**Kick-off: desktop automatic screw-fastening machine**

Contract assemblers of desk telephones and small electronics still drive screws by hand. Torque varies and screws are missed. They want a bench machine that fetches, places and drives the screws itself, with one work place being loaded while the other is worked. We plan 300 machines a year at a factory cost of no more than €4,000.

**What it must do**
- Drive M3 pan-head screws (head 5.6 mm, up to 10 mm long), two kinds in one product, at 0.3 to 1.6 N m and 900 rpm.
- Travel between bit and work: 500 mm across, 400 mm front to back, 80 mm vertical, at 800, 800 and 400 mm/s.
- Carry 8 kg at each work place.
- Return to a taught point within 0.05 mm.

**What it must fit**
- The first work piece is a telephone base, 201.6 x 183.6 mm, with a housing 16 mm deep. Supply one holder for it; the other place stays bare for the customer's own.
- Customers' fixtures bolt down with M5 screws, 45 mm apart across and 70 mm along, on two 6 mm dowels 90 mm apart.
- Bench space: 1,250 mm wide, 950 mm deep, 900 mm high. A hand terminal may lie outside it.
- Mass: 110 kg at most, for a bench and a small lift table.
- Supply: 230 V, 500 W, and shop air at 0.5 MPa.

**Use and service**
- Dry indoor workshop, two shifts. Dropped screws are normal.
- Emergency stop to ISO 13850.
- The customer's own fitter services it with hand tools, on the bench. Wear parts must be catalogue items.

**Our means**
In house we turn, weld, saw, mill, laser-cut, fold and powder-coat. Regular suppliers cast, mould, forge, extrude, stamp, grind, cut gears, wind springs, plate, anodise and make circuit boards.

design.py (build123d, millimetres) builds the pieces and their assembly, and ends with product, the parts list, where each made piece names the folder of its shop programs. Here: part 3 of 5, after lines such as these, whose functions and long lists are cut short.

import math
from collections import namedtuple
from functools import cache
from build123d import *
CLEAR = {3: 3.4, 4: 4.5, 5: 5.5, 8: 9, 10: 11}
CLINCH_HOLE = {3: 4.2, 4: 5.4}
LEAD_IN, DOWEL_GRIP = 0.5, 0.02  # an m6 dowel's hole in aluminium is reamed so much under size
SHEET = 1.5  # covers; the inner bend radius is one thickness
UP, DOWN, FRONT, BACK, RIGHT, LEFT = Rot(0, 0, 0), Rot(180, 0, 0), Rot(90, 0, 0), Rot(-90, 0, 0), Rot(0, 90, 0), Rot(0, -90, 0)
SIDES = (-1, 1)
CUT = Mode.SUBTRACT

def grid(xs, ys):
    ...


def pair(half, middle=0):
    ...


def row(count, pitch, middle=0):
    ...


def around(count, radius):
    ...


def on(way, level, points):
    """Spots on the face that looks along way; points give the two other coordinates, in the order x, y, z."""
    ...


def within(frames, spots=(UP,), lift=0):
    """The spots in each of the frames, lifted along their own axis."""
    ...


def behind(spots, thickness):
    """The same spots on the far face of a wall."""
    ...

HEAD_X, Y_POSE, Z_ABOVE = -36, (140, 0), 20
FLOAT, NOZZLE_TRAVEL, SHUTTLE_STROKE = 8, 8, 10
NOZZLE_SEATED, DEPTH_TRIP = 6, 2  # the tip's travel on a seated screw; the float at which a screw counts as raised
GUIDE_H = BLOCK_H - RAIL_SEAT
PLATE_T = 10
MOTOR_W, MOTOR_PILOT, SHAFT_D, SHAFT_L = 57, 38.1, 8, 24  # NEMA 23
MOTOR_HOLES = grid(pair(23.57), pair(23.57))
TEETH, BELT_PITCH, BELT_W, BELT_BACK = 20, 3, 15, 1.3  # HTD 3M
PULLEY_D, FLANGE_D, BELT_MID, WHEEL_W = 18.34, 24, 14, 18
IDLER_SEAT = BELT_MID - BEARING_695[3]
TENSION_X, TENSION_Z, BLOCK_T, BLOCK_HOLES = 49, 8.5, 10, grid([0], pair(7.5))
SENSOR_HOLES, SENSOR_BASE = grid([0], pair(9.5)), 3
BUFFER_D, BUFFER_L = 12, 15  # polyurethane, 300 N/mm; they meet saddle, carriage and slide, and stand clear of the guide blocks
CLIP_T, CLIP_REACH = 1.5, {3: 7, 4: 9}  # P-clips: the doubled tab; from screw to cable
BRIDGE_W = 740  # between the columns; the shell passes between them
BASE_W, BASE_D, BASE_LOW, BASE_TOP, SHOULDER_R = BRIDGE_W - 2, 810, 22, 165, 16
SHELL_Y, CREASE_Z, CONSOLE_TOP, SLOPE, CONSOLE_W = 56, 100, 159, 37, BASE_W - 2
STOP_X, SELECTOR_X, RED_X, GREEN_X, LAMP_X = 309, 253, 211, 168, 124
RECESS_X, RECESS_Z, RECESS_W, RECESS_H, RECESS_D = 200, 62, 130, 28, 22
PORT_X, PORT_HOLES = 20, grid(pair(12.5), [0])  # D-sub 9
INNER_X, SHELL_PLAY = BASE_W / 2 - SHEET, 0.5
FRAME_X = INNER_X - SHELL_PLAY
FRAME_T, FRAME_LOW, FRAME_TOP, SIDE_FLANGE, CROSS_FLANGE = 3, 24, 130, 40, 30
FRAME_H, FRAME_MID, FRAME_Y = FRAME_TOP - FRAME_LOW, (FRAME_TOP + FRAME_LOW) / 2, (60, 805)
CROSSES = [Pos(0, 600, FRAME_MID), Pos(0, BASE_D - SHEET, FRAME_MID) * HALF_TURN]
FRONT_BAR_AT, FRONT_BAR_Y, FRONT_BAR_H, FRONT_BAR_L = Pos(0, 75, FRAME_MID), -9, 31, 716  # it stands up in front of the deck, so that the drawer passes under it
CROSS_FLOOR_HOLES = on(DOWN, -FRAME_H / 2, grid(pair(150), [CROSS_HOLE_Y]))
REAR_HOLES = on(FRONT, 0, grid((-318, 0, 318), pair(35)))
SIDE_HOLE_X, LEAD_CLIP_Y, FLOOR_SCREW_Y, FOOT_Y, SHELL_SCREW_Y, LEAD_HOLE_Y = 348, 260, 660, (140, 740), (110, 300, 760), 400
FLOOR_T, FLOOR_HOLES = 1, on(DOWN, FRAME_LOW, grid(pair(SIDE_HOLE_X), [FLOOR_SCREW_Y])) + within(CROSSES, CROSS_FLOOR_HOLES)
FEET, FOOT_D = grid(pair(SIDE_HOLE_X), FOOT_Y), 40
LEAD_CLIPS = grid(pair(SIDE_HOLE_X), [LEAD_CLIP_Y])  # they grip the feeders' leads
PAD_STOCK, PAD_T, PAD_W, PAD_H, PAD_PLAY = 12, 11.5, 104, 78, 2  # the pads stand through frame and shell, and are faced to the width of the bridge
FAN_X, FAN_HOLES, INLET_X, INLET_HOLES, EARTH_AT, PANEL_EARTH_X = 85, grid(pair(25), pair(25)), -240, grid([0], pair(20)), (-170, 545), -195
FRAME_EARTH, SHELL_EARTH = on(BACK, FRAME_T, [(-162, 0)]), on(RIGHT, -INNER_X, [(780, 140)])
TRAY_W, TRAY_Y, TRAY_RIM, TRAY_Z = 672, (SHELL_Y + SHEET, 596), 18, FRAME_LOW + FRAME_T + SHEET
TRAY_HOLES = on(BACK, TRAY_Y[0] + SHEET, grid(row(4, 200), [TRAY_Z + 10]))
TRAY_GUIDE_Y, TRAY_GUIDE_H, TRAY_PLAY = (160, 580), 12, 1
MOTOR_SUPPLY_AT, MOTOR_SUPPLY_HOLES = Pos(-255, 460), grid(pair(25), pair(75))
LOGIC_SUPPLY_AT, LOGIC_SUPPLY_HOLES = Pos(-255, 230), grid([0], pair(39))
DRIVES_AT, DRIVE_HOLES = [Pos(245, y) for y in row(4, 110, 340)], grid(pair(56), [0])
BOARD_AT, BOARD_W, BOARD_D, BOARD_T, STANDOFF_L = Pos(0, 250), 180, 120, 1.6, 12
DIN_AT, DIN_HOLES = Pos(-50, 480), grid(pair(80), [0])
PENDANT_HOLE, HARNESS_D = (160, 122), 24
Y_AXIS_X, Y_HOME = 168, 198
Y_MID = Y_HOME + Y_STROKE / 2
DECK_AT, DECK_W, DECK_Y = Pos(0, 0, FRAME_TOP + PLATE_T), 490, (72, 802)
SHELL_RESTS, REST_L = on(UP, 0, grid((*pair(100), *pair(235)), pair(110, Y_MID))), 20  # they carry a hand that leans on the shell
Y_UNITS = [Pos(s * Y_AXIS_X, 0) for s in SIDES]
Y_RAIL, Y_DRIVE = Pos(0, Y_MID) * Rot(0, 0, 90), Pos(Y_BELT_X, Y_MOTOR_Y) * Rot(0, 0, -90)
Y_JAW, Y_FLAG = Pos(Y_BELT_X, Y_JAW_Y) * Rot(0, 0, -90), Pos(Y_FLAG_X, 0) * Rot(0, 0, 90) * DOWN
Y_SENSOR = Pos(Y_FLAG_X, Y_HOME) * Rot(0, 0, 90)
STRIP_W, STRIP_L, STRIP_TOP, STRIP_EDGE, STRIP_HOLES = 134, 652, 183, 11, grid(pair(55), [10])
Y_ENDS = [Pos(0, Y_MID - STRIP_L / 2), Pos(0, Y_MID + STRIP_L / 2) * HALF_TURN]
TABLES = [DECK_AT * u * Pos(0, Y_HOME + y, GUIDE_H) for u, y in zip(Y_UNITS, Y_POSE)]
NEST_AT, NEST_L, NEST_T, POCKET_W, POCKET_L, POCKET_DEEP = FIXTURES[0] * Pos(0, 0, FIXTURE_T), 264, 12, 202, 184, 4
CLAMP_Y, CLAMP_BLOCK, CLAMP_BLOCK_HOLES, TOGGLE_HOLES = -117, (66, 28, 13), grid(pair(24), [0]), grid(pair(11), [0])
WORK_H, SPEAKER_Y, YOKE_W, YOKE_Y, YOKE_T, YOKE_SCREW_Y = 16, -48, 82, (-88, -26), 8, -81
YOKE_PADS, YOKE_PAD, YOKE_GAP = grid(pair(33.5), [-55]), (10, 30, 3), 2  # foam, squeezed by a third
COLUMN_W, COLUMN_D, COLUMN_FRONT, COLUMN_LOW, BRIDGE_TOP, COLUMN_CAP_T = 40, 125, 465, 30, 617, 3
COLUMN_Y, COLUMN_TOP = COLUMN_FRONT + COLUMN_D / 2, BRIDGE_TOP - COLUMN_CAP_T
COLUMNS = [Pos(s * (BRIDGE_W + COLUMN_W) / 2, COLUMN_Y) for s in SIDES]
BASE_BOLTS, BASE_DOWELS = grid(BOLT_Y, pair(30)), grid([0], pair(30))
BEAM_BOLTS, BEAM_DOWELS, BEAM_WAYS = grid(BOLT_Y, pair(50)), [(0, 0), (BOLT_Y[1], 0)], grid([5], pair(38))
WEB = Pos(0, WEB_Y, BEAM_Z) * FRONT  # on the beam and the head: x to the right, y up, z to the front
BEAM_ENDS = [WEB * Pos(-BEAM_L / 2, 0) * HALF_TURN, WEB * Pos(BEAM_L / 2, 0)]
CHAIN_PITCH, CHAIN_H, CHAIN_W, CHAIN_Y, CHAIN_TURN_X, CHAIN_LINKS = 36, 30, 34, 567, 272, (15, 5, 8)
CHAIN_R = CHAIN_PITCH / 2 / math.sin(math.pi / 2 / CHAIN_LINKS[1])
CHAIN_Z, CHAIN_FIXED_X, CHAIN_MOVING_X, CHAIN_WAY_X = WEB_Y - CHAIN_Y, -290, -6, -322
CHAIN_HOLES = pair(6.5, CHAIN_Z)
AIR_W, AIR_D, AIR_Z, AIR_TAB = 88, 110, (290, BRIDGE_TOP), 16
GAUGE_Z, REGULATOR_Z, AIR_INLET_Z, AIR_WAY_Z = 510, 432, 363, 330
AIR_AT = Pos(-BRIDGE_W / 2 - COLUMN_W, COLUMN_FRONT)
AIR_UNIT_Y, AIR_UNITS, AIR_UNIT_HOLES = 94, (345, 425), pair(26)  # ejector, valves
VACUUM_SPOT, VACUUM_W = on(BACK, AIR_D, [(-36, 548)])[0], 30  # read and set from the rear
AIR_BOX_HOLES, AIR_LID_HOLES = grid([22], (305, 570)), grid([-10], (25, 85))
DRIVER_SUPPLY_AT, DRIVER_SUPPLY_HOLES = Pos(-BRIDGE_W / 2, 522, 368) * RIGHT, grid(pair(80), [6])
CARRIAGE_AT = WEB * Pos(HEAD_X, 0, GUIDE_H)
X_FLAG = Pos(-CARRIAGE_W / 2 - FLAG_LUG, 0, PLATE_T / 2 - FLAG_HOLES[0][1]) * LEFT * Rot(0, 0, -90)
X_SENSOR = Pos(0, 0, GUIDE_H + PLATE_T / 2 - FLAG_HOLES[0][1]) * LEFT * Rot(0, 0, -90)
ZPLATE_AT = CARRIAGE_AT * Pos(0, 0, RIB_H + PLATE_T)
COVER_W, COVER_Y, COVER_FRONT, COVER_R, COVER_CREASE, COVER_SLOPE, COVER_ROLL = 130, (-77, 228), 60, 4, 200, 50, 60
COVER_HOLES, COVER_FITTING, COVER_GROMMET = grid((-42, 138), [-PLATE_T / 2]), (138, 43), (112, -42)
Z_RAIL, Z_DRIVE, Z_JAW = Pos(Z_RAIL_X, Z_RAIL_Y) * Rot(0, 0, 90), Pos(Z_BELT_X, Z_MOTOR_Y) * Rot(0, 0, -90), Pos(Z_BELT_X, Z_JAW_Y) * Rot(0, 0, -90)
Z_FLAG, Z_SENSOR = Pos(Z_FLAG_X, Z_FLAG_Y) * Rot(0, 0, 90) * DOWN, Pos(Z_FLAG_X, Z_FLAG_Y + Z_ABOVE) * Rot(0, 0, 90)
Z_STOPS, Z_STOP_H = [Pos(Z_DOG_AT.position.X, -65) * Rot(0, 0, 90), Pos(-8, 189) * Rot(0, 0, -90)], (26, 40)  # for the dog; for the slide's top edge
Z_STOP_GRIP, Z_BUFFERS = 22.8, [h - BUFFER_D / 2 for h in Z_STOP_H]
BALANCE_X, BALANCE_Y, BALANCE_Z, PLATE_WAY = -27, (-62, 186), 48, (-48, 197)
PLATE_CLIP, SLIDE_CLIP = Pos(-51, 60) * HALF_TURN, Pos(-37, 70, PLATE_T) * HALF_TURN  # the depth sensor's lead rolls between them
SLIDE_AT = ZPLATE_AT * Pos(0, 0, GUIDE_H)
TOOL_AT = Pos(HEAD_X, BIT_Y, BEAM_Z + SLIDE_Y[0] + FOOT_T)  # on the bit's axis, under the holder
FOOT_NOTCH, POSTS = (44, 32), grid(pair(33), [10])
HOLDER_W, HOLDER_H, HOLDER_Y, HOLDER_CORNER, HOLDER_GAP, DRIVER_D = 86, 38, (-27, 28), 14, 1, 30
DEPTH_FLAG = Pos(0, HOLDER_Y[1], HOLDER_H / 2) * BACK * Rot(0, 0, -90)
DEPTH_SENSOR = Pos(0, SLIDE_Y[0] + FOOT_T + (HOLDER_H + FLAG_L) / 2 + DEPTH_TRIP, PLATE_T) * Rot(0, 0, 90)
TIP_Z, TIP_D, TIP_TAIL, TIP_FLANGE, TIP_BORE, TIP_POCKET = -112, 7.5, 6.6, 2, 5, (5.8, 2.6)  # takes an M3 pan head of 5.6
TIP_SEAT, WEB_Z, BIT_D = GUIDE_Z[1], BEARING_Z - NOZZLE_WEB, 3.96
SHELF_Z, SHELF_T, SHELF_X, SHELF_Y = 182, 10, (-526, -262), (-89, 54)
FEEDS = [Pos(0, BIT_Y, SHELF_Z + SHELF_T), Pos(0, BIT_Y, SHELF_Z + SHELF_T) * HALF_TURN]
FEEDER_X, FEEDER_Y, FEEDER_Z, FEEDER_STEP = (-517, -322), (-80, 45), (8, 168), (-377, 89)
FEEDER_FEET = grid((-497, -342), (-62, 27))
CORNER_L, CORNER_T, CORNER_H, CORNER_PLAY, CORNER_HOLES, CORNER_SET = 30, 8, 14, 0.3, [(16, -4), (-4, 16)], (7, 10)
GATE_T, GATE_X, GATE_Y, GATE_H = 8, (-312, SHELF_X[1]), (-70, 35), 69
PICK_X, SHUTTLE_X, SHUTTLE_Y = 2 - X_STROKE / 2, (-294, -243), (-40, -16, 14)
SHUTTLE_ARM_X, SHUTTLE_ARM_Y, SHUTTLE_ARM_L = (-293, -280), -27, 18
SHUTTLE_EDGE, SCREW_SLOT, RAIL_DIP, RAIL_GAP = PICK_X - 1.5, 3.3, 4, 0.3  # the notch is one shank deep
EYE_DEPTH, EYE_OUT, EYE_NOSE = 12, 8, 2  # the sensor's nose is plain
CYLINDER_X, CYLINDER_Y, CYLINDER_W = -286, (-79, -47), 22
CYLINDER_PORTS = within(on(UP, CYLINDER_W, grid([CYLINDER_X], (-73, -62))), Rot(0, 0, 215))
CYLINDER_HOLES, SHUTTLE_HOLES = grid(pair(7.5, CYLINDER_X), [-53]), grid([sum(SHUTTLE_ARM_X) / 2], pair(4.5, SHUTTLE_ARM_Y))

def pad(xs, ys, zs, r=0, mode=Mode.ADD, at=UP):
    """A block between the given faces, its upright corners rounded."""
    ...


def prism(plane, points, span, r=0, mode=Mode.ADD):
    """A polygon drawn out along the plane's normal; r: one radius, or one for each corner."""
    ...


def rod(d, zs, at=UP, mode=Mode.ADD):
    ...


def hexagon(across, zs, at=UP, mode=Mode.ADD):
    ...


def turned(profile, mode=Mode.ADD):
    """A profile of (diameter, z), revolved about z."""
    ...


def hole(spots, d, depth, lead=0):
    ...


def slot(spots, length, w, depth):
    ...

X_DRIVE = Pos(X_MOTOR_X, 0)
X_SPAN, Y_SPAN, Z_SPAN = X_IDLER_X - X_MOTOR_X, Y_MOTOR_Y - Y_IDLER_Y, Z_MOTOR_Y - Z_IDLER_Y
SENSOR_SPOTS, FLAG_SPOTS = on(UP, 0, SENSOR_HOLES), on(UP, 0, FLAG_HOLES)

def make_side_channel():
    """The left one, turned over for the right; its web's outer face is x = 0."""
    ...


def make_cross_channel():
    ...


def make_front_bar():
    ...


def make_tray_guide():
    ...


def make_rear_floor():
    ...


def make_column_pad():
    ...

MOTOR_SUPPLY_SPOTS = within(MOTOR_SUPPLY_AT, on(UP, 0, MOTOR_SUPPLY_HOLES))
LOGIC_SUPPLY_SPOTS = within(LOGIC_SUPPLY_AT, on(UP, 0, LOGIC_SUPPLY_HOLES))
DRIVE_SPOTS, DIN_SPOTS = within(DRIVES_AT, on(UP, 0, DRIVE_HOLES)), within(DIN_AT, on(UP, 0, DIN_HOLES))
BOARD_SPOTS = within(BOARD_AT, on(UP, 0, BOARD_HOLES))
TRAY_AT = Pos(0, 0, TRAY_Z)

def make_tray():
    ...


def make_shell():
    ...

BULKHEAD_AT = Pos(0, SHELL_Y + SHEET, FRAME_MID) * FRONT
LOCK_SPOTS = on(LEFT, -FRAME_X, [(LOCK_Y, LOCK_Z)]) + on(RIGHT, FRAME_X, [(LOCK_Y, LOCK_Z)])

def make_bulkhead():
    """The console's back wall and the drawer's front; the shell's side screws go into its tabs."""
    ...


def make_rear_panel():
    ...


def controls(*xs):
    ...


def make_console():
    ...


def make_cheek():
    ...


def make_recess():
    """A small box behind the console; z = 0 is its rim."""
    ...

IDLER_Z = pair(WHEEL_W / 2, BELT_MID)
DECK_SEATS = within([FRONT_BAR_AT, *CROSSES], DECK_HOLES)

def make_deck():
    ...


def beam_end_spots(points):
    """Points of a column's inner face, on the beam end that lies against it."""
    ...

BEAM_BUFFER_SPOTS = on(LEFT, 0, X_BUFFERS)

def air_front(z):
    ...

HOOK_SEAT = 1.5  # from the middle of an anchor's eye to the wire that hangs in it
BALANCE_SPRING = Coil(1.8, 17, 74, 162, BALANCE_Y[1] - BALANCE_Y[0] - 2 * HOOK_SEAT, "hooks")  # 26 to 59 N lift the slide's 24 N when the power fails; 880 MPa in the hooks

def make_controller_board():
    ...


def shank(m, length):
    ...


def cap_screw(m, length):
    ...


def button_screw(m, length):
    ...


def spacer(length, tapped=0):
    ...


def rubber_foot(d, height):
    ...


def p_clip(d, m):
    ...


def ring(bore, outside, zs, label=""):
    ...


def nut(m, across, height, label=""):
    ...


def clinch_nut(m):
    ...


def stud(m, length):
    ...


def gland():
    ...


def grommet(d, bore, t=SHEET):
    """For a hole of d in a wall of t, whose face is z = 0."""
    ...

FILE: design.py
def stepper(length):
    with BuildPart() as p:
        w = MOTOR_W / 2
        for zs in ((-12, 0), (-length, 14 - length)):
            pad(pair(w), pair(w), zs, 4)
        prism(Plane.XY, [(w, 18), (18, w), (-18, w), (-w, 18), (-w, -18), (-18, -w), (18, -w), (w, -18)], (14 - length, -12))
        rod(MOTOR_PILOT, (0, 1.6))
        pad((-w - 6, -w), pair(8), (2 - length, 12 - length))  # keyed socket, JST XH 4
        rod(36.6, (12 - length, -11), mode=CUT)
        rod(SHAFT_D + 0.1, (3 - length, 2), mode=CUT)
        hole(on(UP, 0, MOTOR_HOLES), 4, 8)
    return p.part


def rotor(length):
    with BuildPart() as p:
        rod(36, (12.2 - length, -11.2))
        turned([(0, 4 - length), (SHAFT_D, 4 - length), (SHAFT_D, SHAFT_L - LEAD_IN), (SHAFT_D - 1, SHAFT_L), (0, SHAFT_L)])
        pad(pair(4), (SHAFT_D / 2 - 0.5, SHAFT_D), (3, SHAFT_L), 0, CUT)
    return p.part


HUB_D, HUB_L = 18, 7
PULLEY_SCREW = on(BACK, HUB_D / 2, [(0, IDLER_Z[0] - HUB_L / 2)])


@cache
def toothed_wheel():
    with BuildPart() as p:
        with BuildSketch(Plane.XY.offset(IDLER_Z[0] + 1)):
            Circle(PULLEY_D / 2)
            with PolarLocations(PULLEY_D / 2 - 0.3, TEETH):
                Circle(0.95, mode=CUT)
        extrude(amount=WHEEL_W - 2)
        for z in (IDLER_Z[0], IDLER_Z[1] - 1):
            rod(FLANGE_D, (z, z + 1))
    return p.part


def pulley():
    with BuildPart() as p:
        add(toothed_wheel())
        rod(HUB_D, (IDLER_Z[0] - HUB_L, IDLER_Z[0]))
        rod(SHAFT_D + 0.02, (-HUB_L, IDLER_Z[1]), mode=CUT)
        hole(PULLEY_SCREW, 4, HUB_D / 2)
    return p.part


def idler():
    with BuildPart() as p:
        add(toothed_wheel())
        hole([Pos(0, 0, IDLER_Z[1])], 11, WHEEL_W)
        hole([Pos(0, 0, IDLER_Z[1])], 12.99, IDLER_Z[1] - IDLER_SEAT, LEAD_IN)
    return p.part


def belt(span):
    """Its corded back; the teeth lie in the grooves of pulley, idler and jaw."""
    with BuildPart() as p:
        with BuildSketch(Plane.XY.offset(BELT_MID - BELT_W / 2)):
            with Locations((span / 2, 0)):
                SlotCenterToCenter(span, PULLEY_D + 2 * BELT_BACK)
                SlotCenterToCenter(span, PULLEY_D, mode=CUT)
        extrude(amount=BELT_W)
    return p.part


def fork_sensor():
    with BuildPart() as p:
        pad(pair(6.5), pair(13), (0, SENSOR_BASE), 2)
        pad(pair(6.5), pair(6.5), (SENSOR_BASE, 15.5))
        pad(pair(6.5), pair(2.5), (5, 15.5), 0, CUT)
        hole(within(SENSOR_SPOTS, lift=SENSOR_BASE), 3.2, SENSOR_BASE)
    return p.part


def buffer():
    with BuildPart() as p:
        turned(shank(4, 8) + [(BUFFER_D, 0), (BUFFER_D, BUFFER_L - 1), (BUFFER_D - 2, BUFFER_L), (0, BUFFER_L)])
    return p.part


def spring_anchor(m, length):
    """Its eye is round in section, so that the hook bears on no edge."""
    with BuildPart() as p:
        wire = 2.4
        eye = HOOK_SEAT + (BALANCE_SPRING.wire + wire) / 2
        turned(shank(m, 8) + [(m + 2, 0), (m + 2, length - 8), (3, length - 6), (1.6, length - eye), (0, length - eye)])
        hexagon(m + 3, (0, length - 8))
        with Locations(Pos(0, 0, length) * RIGHT):
            Torus(eye, wire / 2)
    return p.part


def machine_foot():
    with BuildPart() as p:
        turned(shank(10, 18) + [(34, 0), (FOOT_D, FRAME_LOW), (0, FRAME_LOW)])
    return p.part


def supply(size, holes, m):
    with BuildPart() as p:
        w, l, h = size
        pad(pair(w / 2), pair(l / 2), (0, h))
        pad((8 - w / 2, w / 2 - 8), (-l / 2, 14 - l / 2), (18, h), 0, CUT)  # terminal strip
        slot(within(on(UP, h, grid(row(7, 11), [8])), Rot(0, 0, 90)), l - 60, 4, 1)
        hole(on(DOWN, 0, holes), m, 6)
    return p.part


def stepper_drive():
    with BuildPart() as p:
        pad(pair(59), pair(38), (0, 3))
        pad(pair(51), pair(38), (3, 34), 2)
        for x in (-24, 26):
            pad(pair(17, x), (-48, -38), (12, 26))  # pluggable terminals: signals; supply and motor
        hole(on(UP, 3, DRIVE_HOLES), CLEAR[4], 3)
    return p.part


DIN_H = 7.5
DIN_UNITS = {"Safety relay": (-50, 22.5, 99, 85), "Contactor": (-5, 45, 58, 57), "Terminal block": (45, 42, 48, 40)}  # x, width, length, height


def din_rail():
    with BuildPart() as p:  # EN 60715 top hat rail, 35 x 7.5
        half = [(13.5, 0), (13.5, DIN_H - 1), (17.5, DIN_H - 1), (17.5, DIN_H), (12.5, DIN_H), (12.5, 1)]
        prism(Plane.YZ, half + [(-y, z) for y, z in half[::-1]], pair(90))
        hole(on(UP, 1, DIN_HOLES), CLEAR[4], 1)
    return p.part


def din_unit(name):
    with BuildPart() as p:
        _, w, l, h = DIN_UNITS[name]
        pad(pair(w / 2), pair(l / 2), (DIN_H - 3, DIN_H + h - 14))
        pad(pair(w / 2), pair(l / 2 - 12), (DIN_H + h - 14, DIN_H + h))
        pad(pair(w), pair(17.5), (DIN_H - 1, DIN_H), 0, CUT)
        pad(pair(w), pair(16.9), (0, DIN_H), 0, CUT)
    return p.part


def fan():
    with BuildPart() as p:
        pad(pair(30), pair(30), (0, 25), 4)
        rod(57, (0, 25), mode=CUT)
        rod(26, (0, 25))
        for k in range(7):
            pad((12, 29), pair(0.6), (4, 21), at=Rot(0, 0, k * 360 / 7))
        hole(on(DOWN, 0, FAN_HOLES), 4, 25)
    return p.part


def mains_inlet():
    with BuildPart() as p:
        pad(pair(29), pair(24), (0, 3), 4)
        pad(pair(23.7), pair(13.7), (-55, 0), 2)
        pad((-20, 4), pair(8.5), (-14, 3), 2, CUT)
        pad((9, 20), pair(9), (3, 7), 1)
        for x, y in ((-15, -2), (-8, 2), (-1, -2)):
            pad(pair(1, x), pair(2, y), (-14, -1))
        hole(on(UP, 3, INLET_HOLES), CLEAR[3], 3)
    return p.part


def port():
    with BuildPart() as p:  # D-sub 9 socket, behind the wall, whose face is z = 0
        pad(pair(15.4), pair(6.2), (-SHEET - 4, -SHEET), 1)
        pad(pair(8.2), pair(4), (-SHEET - 12, 5), 2)
        hole(on(UP, -SHEET, PORT_HOLES), 3, 4)
    return p.part


def stop_button():
    with BuildPart() as p:
        turned([(0, -42), (19, -42), (19, -14), (22, -14), (22, 0), (28, 0), (28, 4), (18, 7), (18, 12), (0, 12)])
    return p.part


def stop_head():
    with BuildPart() as p:
        rod(33, (12, 22))
        fillet(p.edges().sort_by(Axis.Z)[-1], 6)
    return p.part


def button_body():
    with BuildPart() as p:
        turned([(0, -28), (14, -28), (14, -12), (16, -12), (16, 0), (0, 0)])
        pad(pair(10.5), pair(10.5), (0, 4), 1)
    return p.part


def button_cap():
    with BuildPart() as p:
        pad(pair(8.5), pair(8.5), (4, 7), 1)
    return p.part


def button_guard():
    with BuildPart() as p:
        pad(pair(14), pair(14), (0, 8), 1.5)
        pad(pair(11), pair(11), (0, 8), 1, CUT)
        pad(pair(11), pair(11), (0, 1))
        rod(16.2, (0, 1), mode=CUT)
    return p.part


def lamp():
    with BuildPart() as p:
        turned([(0, -20), (8, -20), (8, 0), (10, 0), (10, 2), (6, 2.5), (5, 4.5), (0, 5.5)])
    return p.part


def selector():
    with BuildPart() as p:
        pad(pair(13), pair(14), (0, 3), 0.5)
        pad(pair(11.4), pair(12.4), (-30, 0))
        for s in SIDES:
            prism(Plane.YZ, [(s * 12.4, -SHEET), (s * 13, -SHEET), (s * 12.4, -8)], pair(4))
            pad(pair(2.5, s * 4), pair(3), (2, 3), 0, CUT)
            for y in pair(9):
                pad(pair(2.5, s * 4), pair(2, y), (3, 5))
    return p.part


def gauge():
    with BuildPart() as p:
        turned([(0, -34), (10, -34), (10, -22), (42, -22), (42, 0), (48, 0), (48, 5), (45, 7), (39, 7), (39, 4), (41, 4), (41, 3), (0, 3)])
    return p.part


def gauge_dial():
    with BuildPart() as p:
        rod(41, (3, 4))
        for k in range(11):
            pad((15, 19), pair(0.3), (3.7, 4), 0, CUT, Rot(0, 0, 27 * k - 45))
        rod(4, (4, 5.5))
        pad((-5, 15), pair(0.6), (4, 5), at=Rot(0, 0, 30))
    return p.part


def regulator():
    with BuildPart() as p:
        pad(pair(20), pair(20), (-52, -SHEET), 4)
        turned([(0, -SHEET), (33, -SHEET), (33, 10), (26, 12), (26, 18), (29, 18), (29, 38), (26, 41), (0, 41)])
        rod(2.5, (20, 41), around(12, 14.8), CUT)
    return p.part


def bulkhead_fitting():
    with BuildPart() as p:
        turned([(0, -14), (14, -14), (14, 0), (12, 0), (12, 15), (10, 15), (10, 18), (0, 18)])
        hexagon(17, (0, 5))
        rod(4, (-12, 18), mode=CUT)
        rod(6, (8, 18), mode=CUT)
        hole(on(BACK, 7, [(0, -10)]), 6, 7)
    return p.part


def tube_fitting():
    with BuildPart() as p:
        turned([(2.5, -4), (5, -4), (5, 0), (10, 0), (10, 15), (8.5, 15), (8.5, 17), (6, 17), (6, 5), (2.5, 5)])
    return p.part


def vacuum_switch():
    with BuildPart() as p:
        w = VACUUM_W / 2
        pad(pair(w + 2), pair(w + 2), (0, 2), 1)
        pad(pair(w), pair(w), (-25, 0))
        pad(pair(11), (-11, 2), (1.5, 2), 0, CUT)
        for s in SIDES:
            prism(Plane.YZ, [(s * w, -SHEET), (s * (w + 0.8), -SHEET), (s * w, -9)], pair(5))
        rod(4, (2, 2.5), on(UP, 0, grid(row(3, 8), [9])))
    return p.part


def air_unit(width, height, blocks):
    with BuildPart() as p:
        pad(pair(AIR_UNIT_HOLES[1] + 5), pair(9), (0, 4), 2)
        for x in row(blocks, width + 1):
            pad(pair(width / 2, x), pair(12), (4, height), 1)
        hole(on(UP, 4, grid(AIR_UNIT_HOLES, [0])), CLEAR[4], 4)
    return p.part


DRIVER_SUPPLY_LEADS = on(LEFT, -84, grid(pair(17), [28]))


def driver_supply():
    with BuildPart() as p:
        pad(pair(72), pair(32), (0, 52), 10)
        fillet(p.edges().group_by(Axis.Z)[-1], 6)
        rod(2.5, (8, 42), on(UP, 0, grid(row(12, 6, 22), pair(32))), CUT)
        pad(pair(72), pair(32), (20, 21), 0, CUT)  # the seam between the case's halves
        pad(pair(71.3), pair(30.6), (20, 21), 9)
        pad(pair(86), pair(9, DRIVER_SUPPLY_HOLES[0][1]), (0, 3), 4)
        rod(11, (-12, 0), DRIVER_SUPPLY_LEADS)
        hole(on(UP, 3, DRIVER_SUPPLY_HOLES), CLEAR[4], 3)
    return p.part


def cable_chain():
    lower, turn, upper = CHAIN_LINKS
    pins = [Vector(CHAIN_TURN_X - k * CHAIN_PITCH, 0) for k in range(lower + 1, 0, -1)]
    pins += [Vector(CHAIN_TURN_X, CHAIN_R) + Vector(0, -CHAIN_R).rotate(Axis.Z, 180 * k / turn) for k in range(turn + 1)]
    pins += [Vector(CHAIN_TURN_X - k * CHAIN_PITCH, 2 * CHAIN_R) for k in range(1, upper + 1)]
    links = [Pos(a) * Rot(0, 0, math.degrees(math.atan2((b - a).Y, (b - a).X))) for a, b in zip(pins, pins[1:])]
    h, w, ends = CHAIN_H / 2, CHAIN_W / 2, ((pins[0].X - CHAIN_PITCH, pins[0].X), (HEAD_X + CHAIN_MOVING_X - 8, pins[-1].X))
    lugs = (CHAIN_FIXED_X, 0), (HEAD_X + CHAIN_MOVING_X, 2 * CHAIN_R)
    with BuildSketch() as side:
        with Locations(*links), Locations((CHAIN_PITCH / 2, 0)):
            Rectangle(CHAIN_PITCH - 2, CHAIN_H)
        with Locations(*pins):
            Circle(h - 1.5)
        for (a, b), y in zip(ends, (0, 2 * CHAIN_R)):
            with Locations(((a + b - 1) / 2, y)):
                Rectangle(b - a - 1, CHAIN_H)
        fillet(side.vertices().sort_by_distance((ends[0][0], h))[0], CHAIN_H - 2)
    with BuildSketch() as bars:
        with Locations(*links[1:]), Locations(*grid([CHAIN_PITCH / 2], pair(h - 1.5))):
            Rectangle(CHAIN_PITCH - 12, 3)
        with Locations(*[(x, y - h + 1.5) for x, y in lugs]):
            Rectangle(16, 3)
    with BuildSketch() as eyes:
        with Locations(*pins):
            Circle(h - 3)
            Circle(2.5, mode=CUT)
    plate, bosses = extrude(side.sketch, 3), extrude(eyes.sketch, 1)
    with BuildPart() as p:
        extrude(bars.sketch, w - 4, both=True)
        hole([s for x, y in lugs for s in on(BACK, y - h + 3, grid([x], [z - CHAIN_Z for z in CHAIN_HOLES]))], CLEAR[4], 3)
        add([plate.moved(Pos(0, 0, z)) for z in (1 - w, w - 4)] + [bosses.moved(Pos(0, 0, z)) for z in (-w, w - 1)])
    return p.part


DRIVER_Z = (-25, 49, 218, 231, 316)  # torque nut's end, gearhead's top, body's top, plug's top, boot's top


def driver_body():
    with BuildPart() as p:
        low, top = DRIVER_Z[1:3]
        with BuildSketch(Plane.XZ):
            with BuildLine():
                Spline((17.5, low), (17.8, low + 50), (17.2, low + 90), (19.5, low + 135), (18, low + 155), (13, top))
                Polyline((13, top), (0, top), (0, low), (17.5, low))
            make_face()
        revolve(axis=Axis.Z)
        rod(2.4, (low + 4, low + 58), around(14, 18.2), CUT)
        for z, x in grid((low + 143, low + 149), (-9, -1)):
            pad(pair(2.5, x), (-22, -15), pair(1, z), 0, CUT)
        pad((-24, -16.5), pair(6), (low + 60, low + 138), 0, CUT)
        pad((17, 24), pair(5), (low + 118, low + 134), 0, CUT)
        hanger = on(FRONT, -8, [(-10, top - 6)])
        rod(7, (-6, 6), hanger)
        hole(within(hanger, lift=6), 2.5, 3)
    return p.part


def driver_lever():
    with BuildPart() as p:
        low = DRIVER_Z[1]
        prism(Plane.XZ, [(-16.5, low + 61), (-16.5, low + 137), (-20, low + 137), (-24, low + 68)], pair(5.5), (0, 0, 2, 3))
    return p.part


def driver_switch():
    with BuildPart() as p:
        pad((17, 21), pair(4.5), (DRIVER_Z[1] + 119, DRIVER_Z[1] + 133), 1)
    return p.part


def driver_gearhead():
    with BuildPart() as p:
        turned([(12.2, 0), (DRIVER_D, 0), (DRIVER_D, HOLDER_H), (35, HOLDER_H), (35, DRIVER_Z[1]), (0, DRIVER_Z[1]), (0, 20), (12.2, 20)])
    return p.part


def driver_nut():
    with BuildPart() as p:
        turned([(12.2, 0), (20, 0), (20, -10), (23, -10), (23, DRIVER_Z[0] + 2), (20, DRIVER_Z[0]), (12.2, DRIVER_Z[0])])
        rod(1.6, (DRIVER_Z[0], -10), around(18, 11.7), CUT)
    return p.part


def driver_plug():
    with BuildPart() as p:
        rod(13, DRIVER_Z[2:4])
        hexagon(15, (DRIVER_Z[2] + 3, DRIVER_Z[2] + 9))
    return p.part


def driver_boot():
    with BuildPart() as p:
        low, top = DRIVER_Z[3:]
        ribs = [q for k in range(8) for z in [low + 45 + 5 * k] for q in ((15.5 - k / 3, z), (15.5 - k / 3, z + 3), (12 - k / 3, z + 3.5), (12 - k / 3, z + 4.5))]
        turned([(0, low), (16, low), *ribs, (11, top), (0, top)])
    return p.part


def driver_spindle():
    """With its chuck and a cross-recess bit of 4, which slides through the nozzle's bearing and pulls out downward."""
    with BuildPart() as p:
        tip = TIP_Z + NOZZLE_SEATED + 0.8
        turned([(0, 19.8), (12, 19.8), (12, -28), (14, -28), (14, -36), (9, -38), (BIT_D, -38), (BIT_D, tip + 4), (1, tip), (0, tip)])
        for k in range(4):
            pad((0.4, 3), (0.4, 3), (tip, tip + 5), 0, CUT, Rot(0, 0, 90 * k))
    return p.part


DRUM_AT = Pos(-450, -SHUTTLE_STROKE, 100) * RIGHT
SHUTTLE_TOP = GATE_H + 2 * GATE_T + 0.1
RAIL_TOP = SHUTTLE_TOP + 0.2  # the heads step down onto the shuttle


def feeder_outline(inset):
    (outer, inner), (low, top), (step_x, step_z) = FEEDER_X, FEEDER_Z, FEEDER_STEP
    return [(outer + inset, low + inset), (inner - inset, low + inset), (inner - inset, step_z - inset), (step_x - inset, step_z - inset), (step_x - inset, top - inset), (outer + inset, top - inset)]


def feeder_case():
    with BuildPart() as p:
        (outer, inner), (front, rear), (low, top) = FEEDER_X, FEEDER_Y, FEEDER_Z
        prism(Plane.XZ, feeder_outline(0), (-rear, -front), (0, 0, 3, 0, 10, 10))
        pad((outer + 2, inner + 1), (front + 2, rear - 2), (low + 12, top), 0, CUT)
        pad((outer, inner), (front + 2, rear - 2), (top - 10, top), 0, CUT)
        for x, y in grid(FEEDER_X, FEEDER_Y):
            pad(pair(2, x), pair(2, y), (low, CORNER_H + 1), 0, CUT)
        rod(16, (0, low), on(UP, 0, FEEDER_FEET))
        hole(on(DOWN, 0, FEEDER_FEET), 4, 12)
        heads = [(outer + 9, low + 26), (inner - 7, low + 26), (inner - 45, FEEDER_STEP[1] - 9), (FEEDER_STEP[0] - 8, FEEDER_STEP[1] + 12), (outer + 22, top - 8), (outer + 9, top - 32), (FEEDER_STEP[0] - 12, top - 8)]
        rod(6, (0, 1.5), on(FRONT, front, heads) + on(BACK, rear, heads))
        hole(on(FRONT, front, [(inner - 11, low + 50)]) + on(BACK, rear, [(inner - 22, low + 20), (inner - 22, low + 38), (inner - 78, low + 66)]), 4.5, 2)
        pad((outer + 2, -485), pair(25, -SHUTTLE_STROKE), (low + 12, 125))  # drum motor and gears
        middle = (front + rear) / 2
        pad((outer - 2, outer), pair(12, middle), (80, 112))  # rocker switch, its lamp, signal socket and trimmer
        rod(5, (0, 1.5), on(LEFT, outer, [(middle + 16, 120)]))
        hole(on(LEFT, outer, [(front + 16, 52)]), 10, 1.5)
        hole(on(LEFT, outer, [(front + 28, 36)]), 5, 1.5)
        for x, y in grid(row(3, 70, (outer + inner) / 2), FEEDER_Y):
            pad(pair(9, x), pair(1, y), (low + 8, low + 10), 0, CUT)
    return p.part

def feeder_hood():
    with BuildPart() as p:
        (outer, inner), (front, rear), (low, top), (step_x, _) = FEEDER_X, FEEDER_Y, FEEDER_Z, FEEDER_STEP
        deck = GATE_H + GATE_T - RAIL_DIP
        prism(Plane.XZ, [(outer, top - 10), (outer, top), (step_x, top), (step_x, deck), (inner, deck), (inner, low + 12), (inner - 2, low + 12), (inner - 2, deck - 2), (step_x - 2, deck - 2), (step_x - 2, top - 2), (outer + 2, top - 2), (outer + 2, top - 10)],
              (2 - rear, -2 - front), (0, 9.9, 10, 0, 0, 0, 0, 0, 0, 8, 7.9, 0))
        pad((-478, -402), (front + 2, rear - 2), (top - 1, top), 0, CUT)
        pad(pair(4, step_x), pair(4, -SHUTTLE_STROKE), (deck, RAIL_TOP + 4), 0, CUT)
    return p.part


def feeder_lid():
    with BuildPart() as p:
        pad((-477.5, -402.5), (FEEDER_Y[0] + 2, FEEDER_Y[1] - 2), (FEEDER_Z[1] - 1, FEEDER_Z[1] + 1), 2)
        hole(on(UP, FEEDER_Z[1] + 1, [(-440, -40)]), 18, 1)
    return p.part


def feeder_rail():
    with BuildPart() as p:
        pad((-460, SHUTTLE_EDGE - RAIL_GAP), pair(3.5, -SHUTTLE_STROKE), (RAIL_TOP - 11.5, RAIL_TOP))
        pad((FEEDER_STEP[0] + 5, FEEDER_X[1] - 3), pair(3.5, -SHUTTLE_STROKE), (GATE_H + GATE_T - RAIL_DIP, RAIL_TOP - 11))
        pad((-460, PICK_X), pair(SCREW_SLOT / 2, -SHUTTLE_STROKE), (RAIL_TOP - 10.6, RAIL_TOP), 0, CUT)
    return p.part


def feeder_drum():
    with BuildPart() as p:
        turned([(0, -35), (90, -35), (90, 45), (86, 45), (86, -32), (0, -32)])
        for k in range(6):
            pad((33, 44), pair(0.6), (-32, 43), at=Rot(0, 0, 60 * k))
    return p.part


CYLINDER_AXIS = Pos(CYLINDER_X, CYLINDER_Y[1], CYLINDER_W / 2) * BACK


def cylinder_body():
    with BuildPart() as p:
        pad(pair(CYLINDER_W / 2, CYLINDER_X), CYLINDER_Y, (0, CYLINDER_W))
        hole([CYLINDER_AXIS], 6.1, 30)
        hole(on(FRONT, CYLINDER_Y[0], [(CYLINDER_X, CYLINDER_W / 2)]), 13, 1)
        hole(on(FRONT, CYLINDER_Y[0], grid(pair(7.7, CYLINDER_X), pair(7.7, CYLINDER_W / 2))), 3.4, 6)
        hole(on(UP, CYLINDER_W, CYLINDER_HOLES), CLEAR[3], CYLINDER_W)
        hole(CYLINDER_PORTS, 5, 5)
    return p.part


def cylinder_switch():
    with BuildPart() as p:
        pad((CYLINDER_X - CYLINDER_W / 2 - 3, CYLINDER_X - CYLINDER_W / 2), (CYLINDER_Y[1] - 24, CYLINDER_Y[1] - 2), pair(2, CYLINDER_W / 2))
    return p.part


THROTTLE_PORT = Pos(17, 0, 9) * RIGHT


def throttle():
    with BuildPart() as p:
        turned([(0, -4), (5, -4), (5, 0), (9.6, 0), (9.6, 14), (4, 14), (4, 21), (6, 21), (6, 26), (0, 26)])
        hexagon(7, (14, 17))
        rod(7.8, (-17, 0), THROTTLE_PORT)
        hole([THROTTLE_PORT], 4, 10)
    return p.part


def screw_sensor():
    with BuildPart() as p:
        rod(3, (EYE_NOSE - EYE_DEPTH, EYE_OUT))
        rod(2.2, (-EYE_DEPTH, 0))
    return p.part


ROD_OUT = SHUTTLE_ARM_Y - SHUTTLE_ARM_L / 2 - CYLINDER_Y[1]


def cylinder_rod():
    with BuildPart() as p:
        rod(6, (SHUTTLE_STROKE - 30, ROD_OUT))
        hole([Pos(0, 0, ROD_OUT)], 3, 9)
    return p.part


TOGGLE_AT = NEST_AT * Pos(0, CLAMP_Y, NEST_T + CLAMP_BLOCK[2])
# The toggle's pins (y, z): arm on base, handle on arm, link on base, and the knee between handle and link, which lies past their line when shut
ARM_PIN, HANDLE_PIN, LINK_PIN, PAST_CENTRE = Vector(4, 8), Vector(4, 19), Vector(-10, 7), 0.6
KNEE_PIN = (HANDLE_PIN + LINK_PIN) / 2 + (HANDLE_PIN - LINK_PIN).normalized().rotate(Axis.Z, -90) * PAST_CENTRE
TOGGLE_PIN_D, TOGGLE_LINK_W, TOGGLE_BAR, TOGGLE_OPEN = 2.5, 5, (9, 13), 137
LINK_WAY = (KNEE_PIN - LINK_PIN).normalized()
STOP_PIN = LINK_PIN + LINK_WAY * 4.5 + LINK_WAY.rotate(Axis.Z, -90) * ((TOGGLE_LINK_W + TOGGLE_PIN_D) / 2)  # the link lies on it when shut, the arm when open
GRIP_ROOT = Vector(-7, 21)
TOGGLE_HANDLE = Pos(0, GRIP_ROOT.X, GRIP_ROOT.Y) * Rot(50, 0, 0)
WORK_AT = NEST_AT * Pos(0, 0, NEST_T - POCKET_DEEP)
TOGGLE_SPINDLE = on(UP, TOGGLE_BAR[1], [(0, YOKE_SCREW_Y - CLAMP_Y)])


def toggle_pins(*pins):
    return on(RIGHT, 0, [(pin.X, pin.Y) for pin in pins])


def toggle_strap(a, b, xs):
    """A flat strap with round ends, from one pin to another."""
    with BuildSketch(Plane.YZ.offset(min(xs))) as outline:
        SlotCenterPoint((a + b) / 2, b, TOGGLE_LINK_W)
    extrude(outline.sketch, abs(xs[1] - xs[0]))


def toggle_base():
    with BuildPart() as p:
        pad(pair(15), (-14, 9), (0, 2), 2)
        for s in SIDES:
            prism(Plane.YZ, [(-14, 2), (9, 2), (7, 11.5), (-13, 10.5)], pair(0.75, s * 4.95), (0, 0, 2, 2))
        rod(TOGGLE_PIN_D, pair(6.2), toggle_pins(ARM_PIN, LINK_PIN, STOP_PIN))
        hole(on(UP, 2, TOGGLE_HOLES), CLEAR[3], 2)
    return p.part


def toggle_arm():
    with BuildPart() as p:
        toggle_strap(ARM_PIN, HANDLE_PIN, pair(2))
        pad(pair(2), (ARM_PIN.X, 12), TOGGLE_BAR)
        pad(pair(4), (12, YOKE_SCREW_Y - CLAMP_Y + 5), TOGGLE_BAR)
        rod(TOGGLE_LINK_W, pair(4.1), toggle_pins(ARM_PIN))
        rod(TOGGLE_PIN_D + 0.05, pair(5), toggle_pins(ARM_PIN, HANDLE_PIN), CUT)
        hole(TOGGLE_SPINDLE, CLEAR[4], 4)
    return p.part


def toggle_link():
    with BuildPart() as p:
        toggle_strap(LINK_PIN, KNEE_PIN, pair(2))
        rod(TOGGLE_PIN_D + 0.05, pair(2), toggle_pins(LINK_PIN, KNEE_PIN), CUT)
    return p.part


def toggle_handle():
    with BuildPart() as p:
        for s in SIDES:
            for a, b in ((HANDLE_PIN, KNEE_PIN), (KNEE_PIN, GRIP_ROOT), (GRIP_ROOT, HANDLE_PIN)):
                toggle_strap(a, b, pair(0.75, s * 2.85))
        rod(TOGGLE_PIN_D, pair(3), toggle_pins(HANDLE_PIN, KNEE_PIN))
        pad(pair(3), pair(1.5), (0, 3), at=TOGGLE_HANDLE)
    return p.part


def toggle_grip():
    with BuildPart() as p:
        pad(pair(8), (3, 18), pair(3), 5, at=TOGGLE_HANDLE * FRONT)
    return p.part


def yoke_pad():
    with BuildPart() as p:
        w, l, t = YOKE_PAD
        pad(pair(w / 2), pair(l / 2), (-t, 0), 2)
    return p.part


def work_shell():
    with BuildPart() as p:
        pad(pair(POCKET_W / 2 - 0.2), pair(POCKET_L / 2 - 0.2), (0, WORK_H), 7)
        pad(pair(POCKET_W / 2 - 3), pair(POCKET_L / 2 - 3), (0, WORK_H - 2), 5, CUT)
        for s in SIDES:
            pad((s * 46, s * 96), (-86, -26), (WORK_H - 1, WORK_H), 3, CUT)
    return p.part


def work_board():
    with BuildPart() as p:
        pad((-82, 90), (-22, 86), (WORK_H, WORK_H + 1.6), 2)
        pad((22, 58), (-18, 60), (WORK_H + 1.6, WORK_H + 5))
    return p.part


def work_speaker():
    with BuildPart() as p:
        turned([(0, 0), (48, 0), (48, 3), (36, 9), (42, 9), (42, 15), (38, 17), (6, 17), (6, 16), (0, 16)])
    return p.part


PENDANT_H, PENDANT_END = 32, -170


def pendant_case():
    with BuildPart() as p:
        half = [(62, PENDANT_END), (58, 30), (77, 48), (75, 155)]
        prism(Plane.XY, half + [(-x, y) for x, y in half[::-1]], (0, PENDANT_H), 12)
        fillet(p.edges().group_by(Axis.Z)[-1], 5)
        pad(pair(64), (60, 144), (PENDANT_H - 2, PENDANT_H), 2, CUT)
        pad(pair(50), (-158, 38), (PENDANT_H - 1, PENDANT_H), 3, CUT)
        (x0, y0), (x1, y1) = half[:2]
        grips = [(x0 + (x1 - x0) * (y - y0) / (y1 - y0), y) for y in row(10, 11, -85)]
        rod(4, (4, PENDANT_H - 7), on(UP, 0, [(s * x, y) for x, y in grips for s in SIDES]))  # grip ribs
    return p.part


def pendant_screen():
    with BuildPart() as p:
        pad(pair(64), (60, 144), (PENDANT_H - 2, PENDANT_H - 1), 2)
    return p.part


def pendant_keypad():
    with BuildPart() as p:
        pad(pair(50), (-158, 38), (PENDANT_H - 1, PENDANT_H - 0.4), 3)
        with BuildSketch(Plane.XY.offset(PENDANT_H - 0.4)):
            with Locations(*grid(row(5, 19), row(7, 18, -84)), *grid([-36], (-8, 9, 26)), *grid((-15, 36), (2, 23)), *grid([10], (-8, 12))):
                RectangleRounded(16, 13, 2)
        extrude(amount=0.8)
        rod(3, (0, 0.6), on(UP, PENDANT_H - 0.4, grid((-42, -34), [35.3])))  # two lamps
    return p.part


def pendant_plug():
    with BuildPart() as p:  # D-sub 9 with thumb screws
        pad(pair(19), (PENDANT_END - 14, PENDANT_END), (8, 24), 1)
        pad(pair(12), (PENDANT_END - 42, PENDANT_END - 14), (9, 23), 3)
        rod(7, (0, 40), on(FRONT, PENDANT_END - 14, grid(pair(16), [16])))
        boot = on(FRONT, PENDANT_END - 42, [(0, 16)])
        rod(9, (0, 20), boot)
        for k in range(4):
            rod(14 - k, pair(1.5, 2.5 + 5 * k), boot)
    return p.part


# ---------------------------------------------------------------- the copies: where each stands and on which body
PLACES, BODY, CATALOGUE = {}, {}, {}


def copies(name, shape, places=(UP,), bodies=("frame",)):
    """Places a piece; its copies are dealt to the bodies in equal shares."""
    places, bodies = [places] if isinstance(places, Location) else places, [bodies] if isinstance(bodies, str) else bodies
    PLACES[name] = {f"{name}-{k + 1}": place for k, place in enumerate(places)}
    BODY.update({copy: bodies[k * len(bodies) // len(places)] for k, copy in enumerate(PLACES[name])})
    if shape.label:
        CATALOGUE[name] = {"bought": shape.label}
    return [place * shape for place in places]


def named(name, share=0, shares=1):
    names = list(PLACES[name])
    return names[share * len(names) // shares:(share + 1) * len(names) // shares]


AXES, CARRIERS, RIDERS = ("Y1", "Y2", "X", "Z"), ("frame", "frame", "frame", "carriage"), ("left table", "right table", "carriage", "slide")
ROTORS, IDLERS, Y_RIDERS = [f"{a} rotor" for a in AXES], [f"{a} idler" for a in AXES], RIDERS[:2]
SHUTTLES, DRUMS = ("left shuttle", "right shuttle"), ("left drum", "right drum")
UNITS = within(DECK_AT, Y_UNITS)
MOTORS_AT = within(UNITS, Y_DRIVE) + [WEB * X_DRIVE, ZPLATE_AT * Z_DRIVE]
IDLERS_AT = [at * Pos(span, 0) for at, span in zip(MOTORS_AT, (Y_SPAN, Y_SPAN, X_SPAN, Z_SPAN))]
JAWS_AT = within(within(TABLES, Y_JAW) + [CARRIAGE_AT, SLIDE_AT * Z_JAW], lift=-GUIDE_H)
SENSORS_AT = within(UNITS, Y_SENSOR) + [BEAM_ENDS[0] * X_SENSOR, ZPLATE_AT * Z_SENSOR, SLIDE_AT * DEPTH_SENSOR]
FLAGS_AT = within(TABLES, Y_FLAG) + [CARRIAGE_AT * X_FLAG, SLIDE_AT * Z_FLAG, TOOL_AT * DEPTH_FLAG]
ENDS_AT, STOPS_AT = within(UNITS, Y_ENDS), within(ZPLATE_AT, Z_STOPS)
STRIPS_AT = [Pos(s * Y_AXIS_X, Y_MID, STRIP_TOP) for s in SIDES]
PADS_AT = [Pos(s * BRIDGE_W / 2, COLUMN_Y, FRAME_MID) * Location(Plane.YZ) * Rot(0, 90 - 90 * s, 0) for s in SIDES]
REAR_AT = Pos(0, BASE_D - SHEET, FRAME_MID) * FRONT * Rot(0, 180, 0)
EARTHS_AT = [Pos(*EARTH_AT, TRAY_Z), REAR_AT * Pos(-PANEL_EARTH_X, 0) * DOWN, CROSSES[0] * FRAME_EARTH[0], SHELL_EARTH[0]]
LEAD_CLIPS_AT = [Pos(x, y, FRAME_TOP - FRAME_T) * DOWN * Rot(0, 0, 0 if x < 0 else 180) for x, y in LEAD_CLIPS]
HEAD_CLIPS_AT, YOKE_AT = [ZPLATE_AT * PLATE_CLIP, SLIDE_AT * SLIDE_CLIP], WORK_AT * Pos(0, 0, WORK_H + YOKE_GAP)
RECESSES_AT = [Pos(x, SHEET, RECESS_Z) * FRONT for x in pair(RECESS_X)]
PORTS_AT = within(RECESSES_AT, Pos(PORT_X, 0, SHEET - RECESS_D))
BUTTONS_AT = controls(*pair(RED_X), *pair(GREEN_X)) + within(controls(SELECTOR_X), lift=1)
SHELL_SIDES = [(LEFT, -BASE_W / 2), (RIGHT, BASE_W / 2)]
SIDE_NUTS_AT = [s for way, x in SHELL_SIDES for s in on(UP, FRAME_LOW + FRAME_T, [(math.copysign(SIDE_HOLE_X, x), FLOOR_SCREW_Y)]) + behind(on(way, x, grid(SHELL_SCREW_Y, [FRAME_MID])), SHEET + SHELL_PLAY + FRAME_T)]
X_BUFFERS_AT, Z_BUFFERS_AT = within(BEAM_ENDS, BEAM_BUFFER_SPOTS), [at * Pos(BLOCK_T / 2, 0, z) * RIGHT for at, z in zip(STOPS_AT, Z_BUFFERS)]
BOLT_WAYS_AT = within(PADS_AT, on(UP, COLUMN_W, BASE_BOLTS)) + within(BEAM_ENDS[1], beam_end_spots(BEAM_BOLTS), COLUMN_W)
SHUTTLES_AT = within(FEEDS, lift=SHUTTLE_TOP - GATE_T)
SHELF_ARMS_AT = within(COLUMNS, Pos(0, -COLUMN_D / 2, SHELF_Z))
AIR_LID_SPOTS = within(AIR_AT, on(UP, AIR_Z[1], AIR_LID_HOLES) + on(DOWN, AIR_Z[0], AIR_LID_HOLES))
FITTINGS_AT = [AIR_AT * air_front(AIR_INLET_Z), *within(ZPLATE_AT, on(LEFT, -COVER_W / 2, [COVER_FITTING]))]
POSTS_AT = within(TOOL_AT, on(UP, 0, POSTS))
BALANCE_ENDS = [ZPLATE_AT * Pos(BALANCE_X, y, BALANCE_Z) for y in BALANCE_Y]

if __name__ == "__main__":
    assembly = Compound(children=[
        *copies("Side channel", make_side_channel(), [Pos(-FRAME_X, 0, FRAME_MID), Pos(FRAME_X, 0, FRAME_MID) * Rot(0, 180, 0)]),  # Side channel
        *copies("Cross channel", make_cross_channel(), CROSSES),  # Cross channel
        *copies("Front bar", make_front_bar(), FRONT_BAR_AT),  # Front bar
        *copies("Tray guide", make_tray_guide(), [Pos(x, 0, FRAME_LOW + FRAME_T) * Location(Plane.YZ) for x in pair(TRAY_W / 2 + TRAY_PLAY + FRAME_T / 2)]),  # Tray guide
        *copies("Column pad", make_column_pad(), PADS_AT),  # Column pad
        *copies("Harness grommet", grommet(HARNESS_D, HARNESS_D - 3, PAD_T), behind(PADS_AT[:1], PAD_T)),  # Harness grommet
        *copies("Weld nut", nut(10, 17, 8), on(UP, FRAME_LOW + FRAME_T, FEET)),  # Weld nut
        *copies("Side nut", nut(4, 9, 3.5), SIDE_NUTS_AT),  # Side nut
        *copies("Clip nut", nut(4, 9, 3.5), behind(LEAD_CLIPS_AT, FRAME_T)),  # Clip nut
        *copies("Cross nut", nut(4, 9, 3.5), behind(within(CROSSES, CROSS_FLOOR_HOLES), FRAME_T)),  # Cross nut
        *copies("Rear nut", nut(4, 9, 3.5), behind(within(CROSSES[1], REAR_HOLES), FRAME_T)),  # Rear nut
        *copies("Deck nut", nut(5, 10, 4), behind(DECK_SEATS, FRAME_T)),  # Deck nut
        *copies("Lead clip", p_clip(5, 4), LEAD_CLIPS_AT),  # Lead clip
        *copies("Lead clip screw", button_screw(4, 8), within(LEAD_CLIPS_AT, lift=CLIP_T)),  # Lead clip screw
        *copies("Tray", make_tray(), TRAY_AT),  # Tray
        *copies("Tray screw", button_screw(4, 8), TRAY_HOLES),  # Tray screw
        *copies("Bulkhead nut", clinch_nut(4), behind(TRAY_HOLES, 2 * SHEET) + behind(LOCK_SPOTS, SHEET)),  # Bulkhead nut
        *copies("Drawer screw", button_screw(4, 8), within(LOCK_SPOTS, lift=SHELL_PLAY + SHEET)),  # Drawer screw
        *copies("Rear floor", make_rear_floor(), Pos(0, 0, FRAME_LOW)),  # Rear floor
        *copies("Floor screw", button_screw(4, 8), within(FLOOR_HOLES, lift=FLOOR_T)),  # Floor screw
        *copies("Machine foot", machine_foot(), on(DOWN, FRAME_LOW, FEET)),  # Machine foot
        *copies("Tray nut", clinch_nut(4), behind(within(TRAY_AT, DRIVE_SPOTS + DIN_SPOTS), SHEET)),  # Tray nut
        *copies("Standoff", ring(3, CLINCH_HOLE[3], (0, STANDOFF_L), f"STANDOFF M3x{STANDOFF_L}"), within(TRAY_AT, BOARD_SPOTS, -SHEET)),  # Standoff
        *copies("Earth stud", stud(4, 12), [at * Pos(0, 0, -t) for at, t in zip(EARTHS_AT, (SHEET, SHEET, FRAME_T, SHEET))]),  # Earth stud
        *copies("Earth washer", ring(4.3, 8, (0, 0.5)), EARTHS_AT),  # Earth washer
        *copies("Earth lug", ring(4.3, 9, (0, 0.8)), within(EARTHS_AT, lift=0.5)),  # Earth lug
        *copies("Earth nut", nut(4, 7, 3.2, "ISO4032 M4"), within(EARTHS_AT, lift=1.3)),  # Earth nut
        *copies("Gland", gland(), on(UP, TRAY_Z, [PENDANT_HOLE])),  # Gland
        *copies("Gland nut", nut(12, 15, 5), on(DOWN, TRAY_Z - SHEET, [PENDANT_HOLE])),  # Gland nut
        *copies("Motor supply", supply((115, 215, 30), MOTOR_SUPPLY_HOLES, 4), TRAY_AT * MOTOR_SUPPLY_AT),  # Motor supply
        *copies("Motor supply screw", button_screw(4, 6), behind(within(TRAY_AT, MOTOR_SUPPLY_SPOTS), SHEET)),  # Motor supply screw
        *copies("Logic supply", supply((97, 129, 30), LOGIC_SUPPLY_HOLES, 3), TRAY_AT * LOGIC_SUPPLY_AT),  # Logic supply
        *copies("Logic supply screw", button_screw(3, 6), behind(within(TRAY_AT, LOGIC_SUPPLY_SPOTS), SHEET)),  # Logic supply screw
        *copies("Stepper drive", stepper_drive(), within(TRAY_AT, DRIVES_AT)),  # Stepper drive
        *copies("DIN rail", din_rail(), TRAY_AT * DIN_AT),  # DIN rail
        *copies("Electrics screw", button_screw(4, 8), within(TRAY_AT, within(DRIVE_SPOTS, lift=3) + within(DIN_SPOTS, lift=1))),  # Electrics screw
        *copies("Safety relay", din_unit("Safety relay"), TRAY_AT * DIN_AT * Pos(DIN_UNITS["Safety relay"][0], 0)),  # Safety relay
        *copies("Contactor", din_unit("Contactor"), TRAY_AT * DIN_AT * Pos(DIN_UNITS["Contactor"][0], 0)),  # Contactor
        *copies("Terminal block", din_unit("Terminal block"), TRAY_AT * DIN_AT * Pos(DIN_UNITS["Terminal block"][0], 0)),  # Terminal block
        *copies("Controller board", make_controller_board(), TRAY_AT * BOARD_AT * Pos(0, 0, STANDOFF_L - SHEET)),  # Controller board
        *copies("Board screw", button_screw(3, 8), within(TRAY_AT, BOARD_SPOTS, STANDOFF_L - SHEET + BOARD_T)),  # Board screw
        *copies("Deck", make_deck(), DECK_AT),  # Deck
        *copies("Deck screw", cap_screw(5, 20), within(DECK_SEATS, lift=PLATE_T)),  # Deck screw
        *copies("Shell spacer", spacer(REST_L), within(DECK_AT, SHELL_RESTS)),  # Shell spacer
        *copies("Shell rest", rubber_foot(8, 3), behind(within(DECK_AT, SHELL_RESTS, REST_L), 0)),  # Shell rest
        *copies("Shell", make_shell()),  # Shell
        *copies("Shell screw", button_screw(4, 10), [s for way, x in SHELL_SIDES for s in on(way, x, grid(SHELL_SCREW_Y, [FRAME_MID]))]),  # Shell screw
        *copies("Shell grommet", grommet(20, 15), [s for way, x in SHELL_SIDES for s in on(way, x, [(LEAD_HOLE_Y, FRAME_MID)])]),  # Shell grommet
        *copies("Bulkhead", make_bulkhead(), BULKHEAD_AT),  # Bulkhead
        *copies("Console", make_console()),  # Console
        *copies("Cheek", make_cheek(), [Location(Plane.YZ.offset(x)) for x in (-CONSOLE_W / 2, CONSOLE_W / 2 - SHEET)]),  # Cheek
        *copies("Recess", make_recess(), RECESSES_AT),  # Recess
        *copies("Port", port(), PORTS_AT),  # Port
        *copies("Port screw", button_screw(3, 5), within(PORTS_AT, on(UP, 0, PORT_HOLES))),  # Port screw
        *copies("Stop button", stop_button(), controls(*pair(STOP_X))),  # Stop button
        *copies("Stop head", stop_head(), controls(*pair(STOP_X))),  # Stop head
        *copies("Stop nut", nut(22, 26, 5), behind(controls(*pair(STOP_X)), SHEET)),  # Stop nut
        *copies("Button guard", button_guard(), controls(SELECTOR_X)),  # Button guard
        *copies("Button", button_body(), BUTTONS_AT),  # Button
        *copies("Red cap", button_cap(), BUTTONS_AT[:2] + BUTTONS_AT[4:]),  # Red cap
        *copies("Green cap", button_cap(), BUTTONS_AT[2:4]),  # Green cap
        *copies("Button nut", nut(16, 19, 4), behind(controls(*pair(RED_X), *pair(GREEN_X), SELECTOR_X), SHEET)),  # Button nut
        *copies("Lamp", lamp(), controls(*pair(LAMP_X))),  # Lamp
        *copies("Lamp nut", nut(8, 10, 3), behind(controls(*pair(LAMP_X)), SHEET)),  # Lamp nut
        *copies("Selector", selector(), controls(-SELECTOR_X)),  # Selector
        *copies("Rear panel", make_rear_panel(), REAR_AT),  # Rear panel
        *copies("Rear screw", button_screw(4, 8), within(CROSSES[1], REAR_HOLES, SHEET)),  # Rear screw
        *copies("Fan", fan(), REAR_AT * Pos(-FAN_X, 0) * DOWN),  # Fan
        *copies("Fan screw", button_screw(4, 12), within(REAR_AT * Pos(-FAN_X, 0), on(UP, SHEET, FAN_HOLES))),  # Fan screw
        *copies("Mains inlet", mains_inlet(), REAR_AT * Pos(-INLET_X, 0, SHEET)),  # Mains inlet
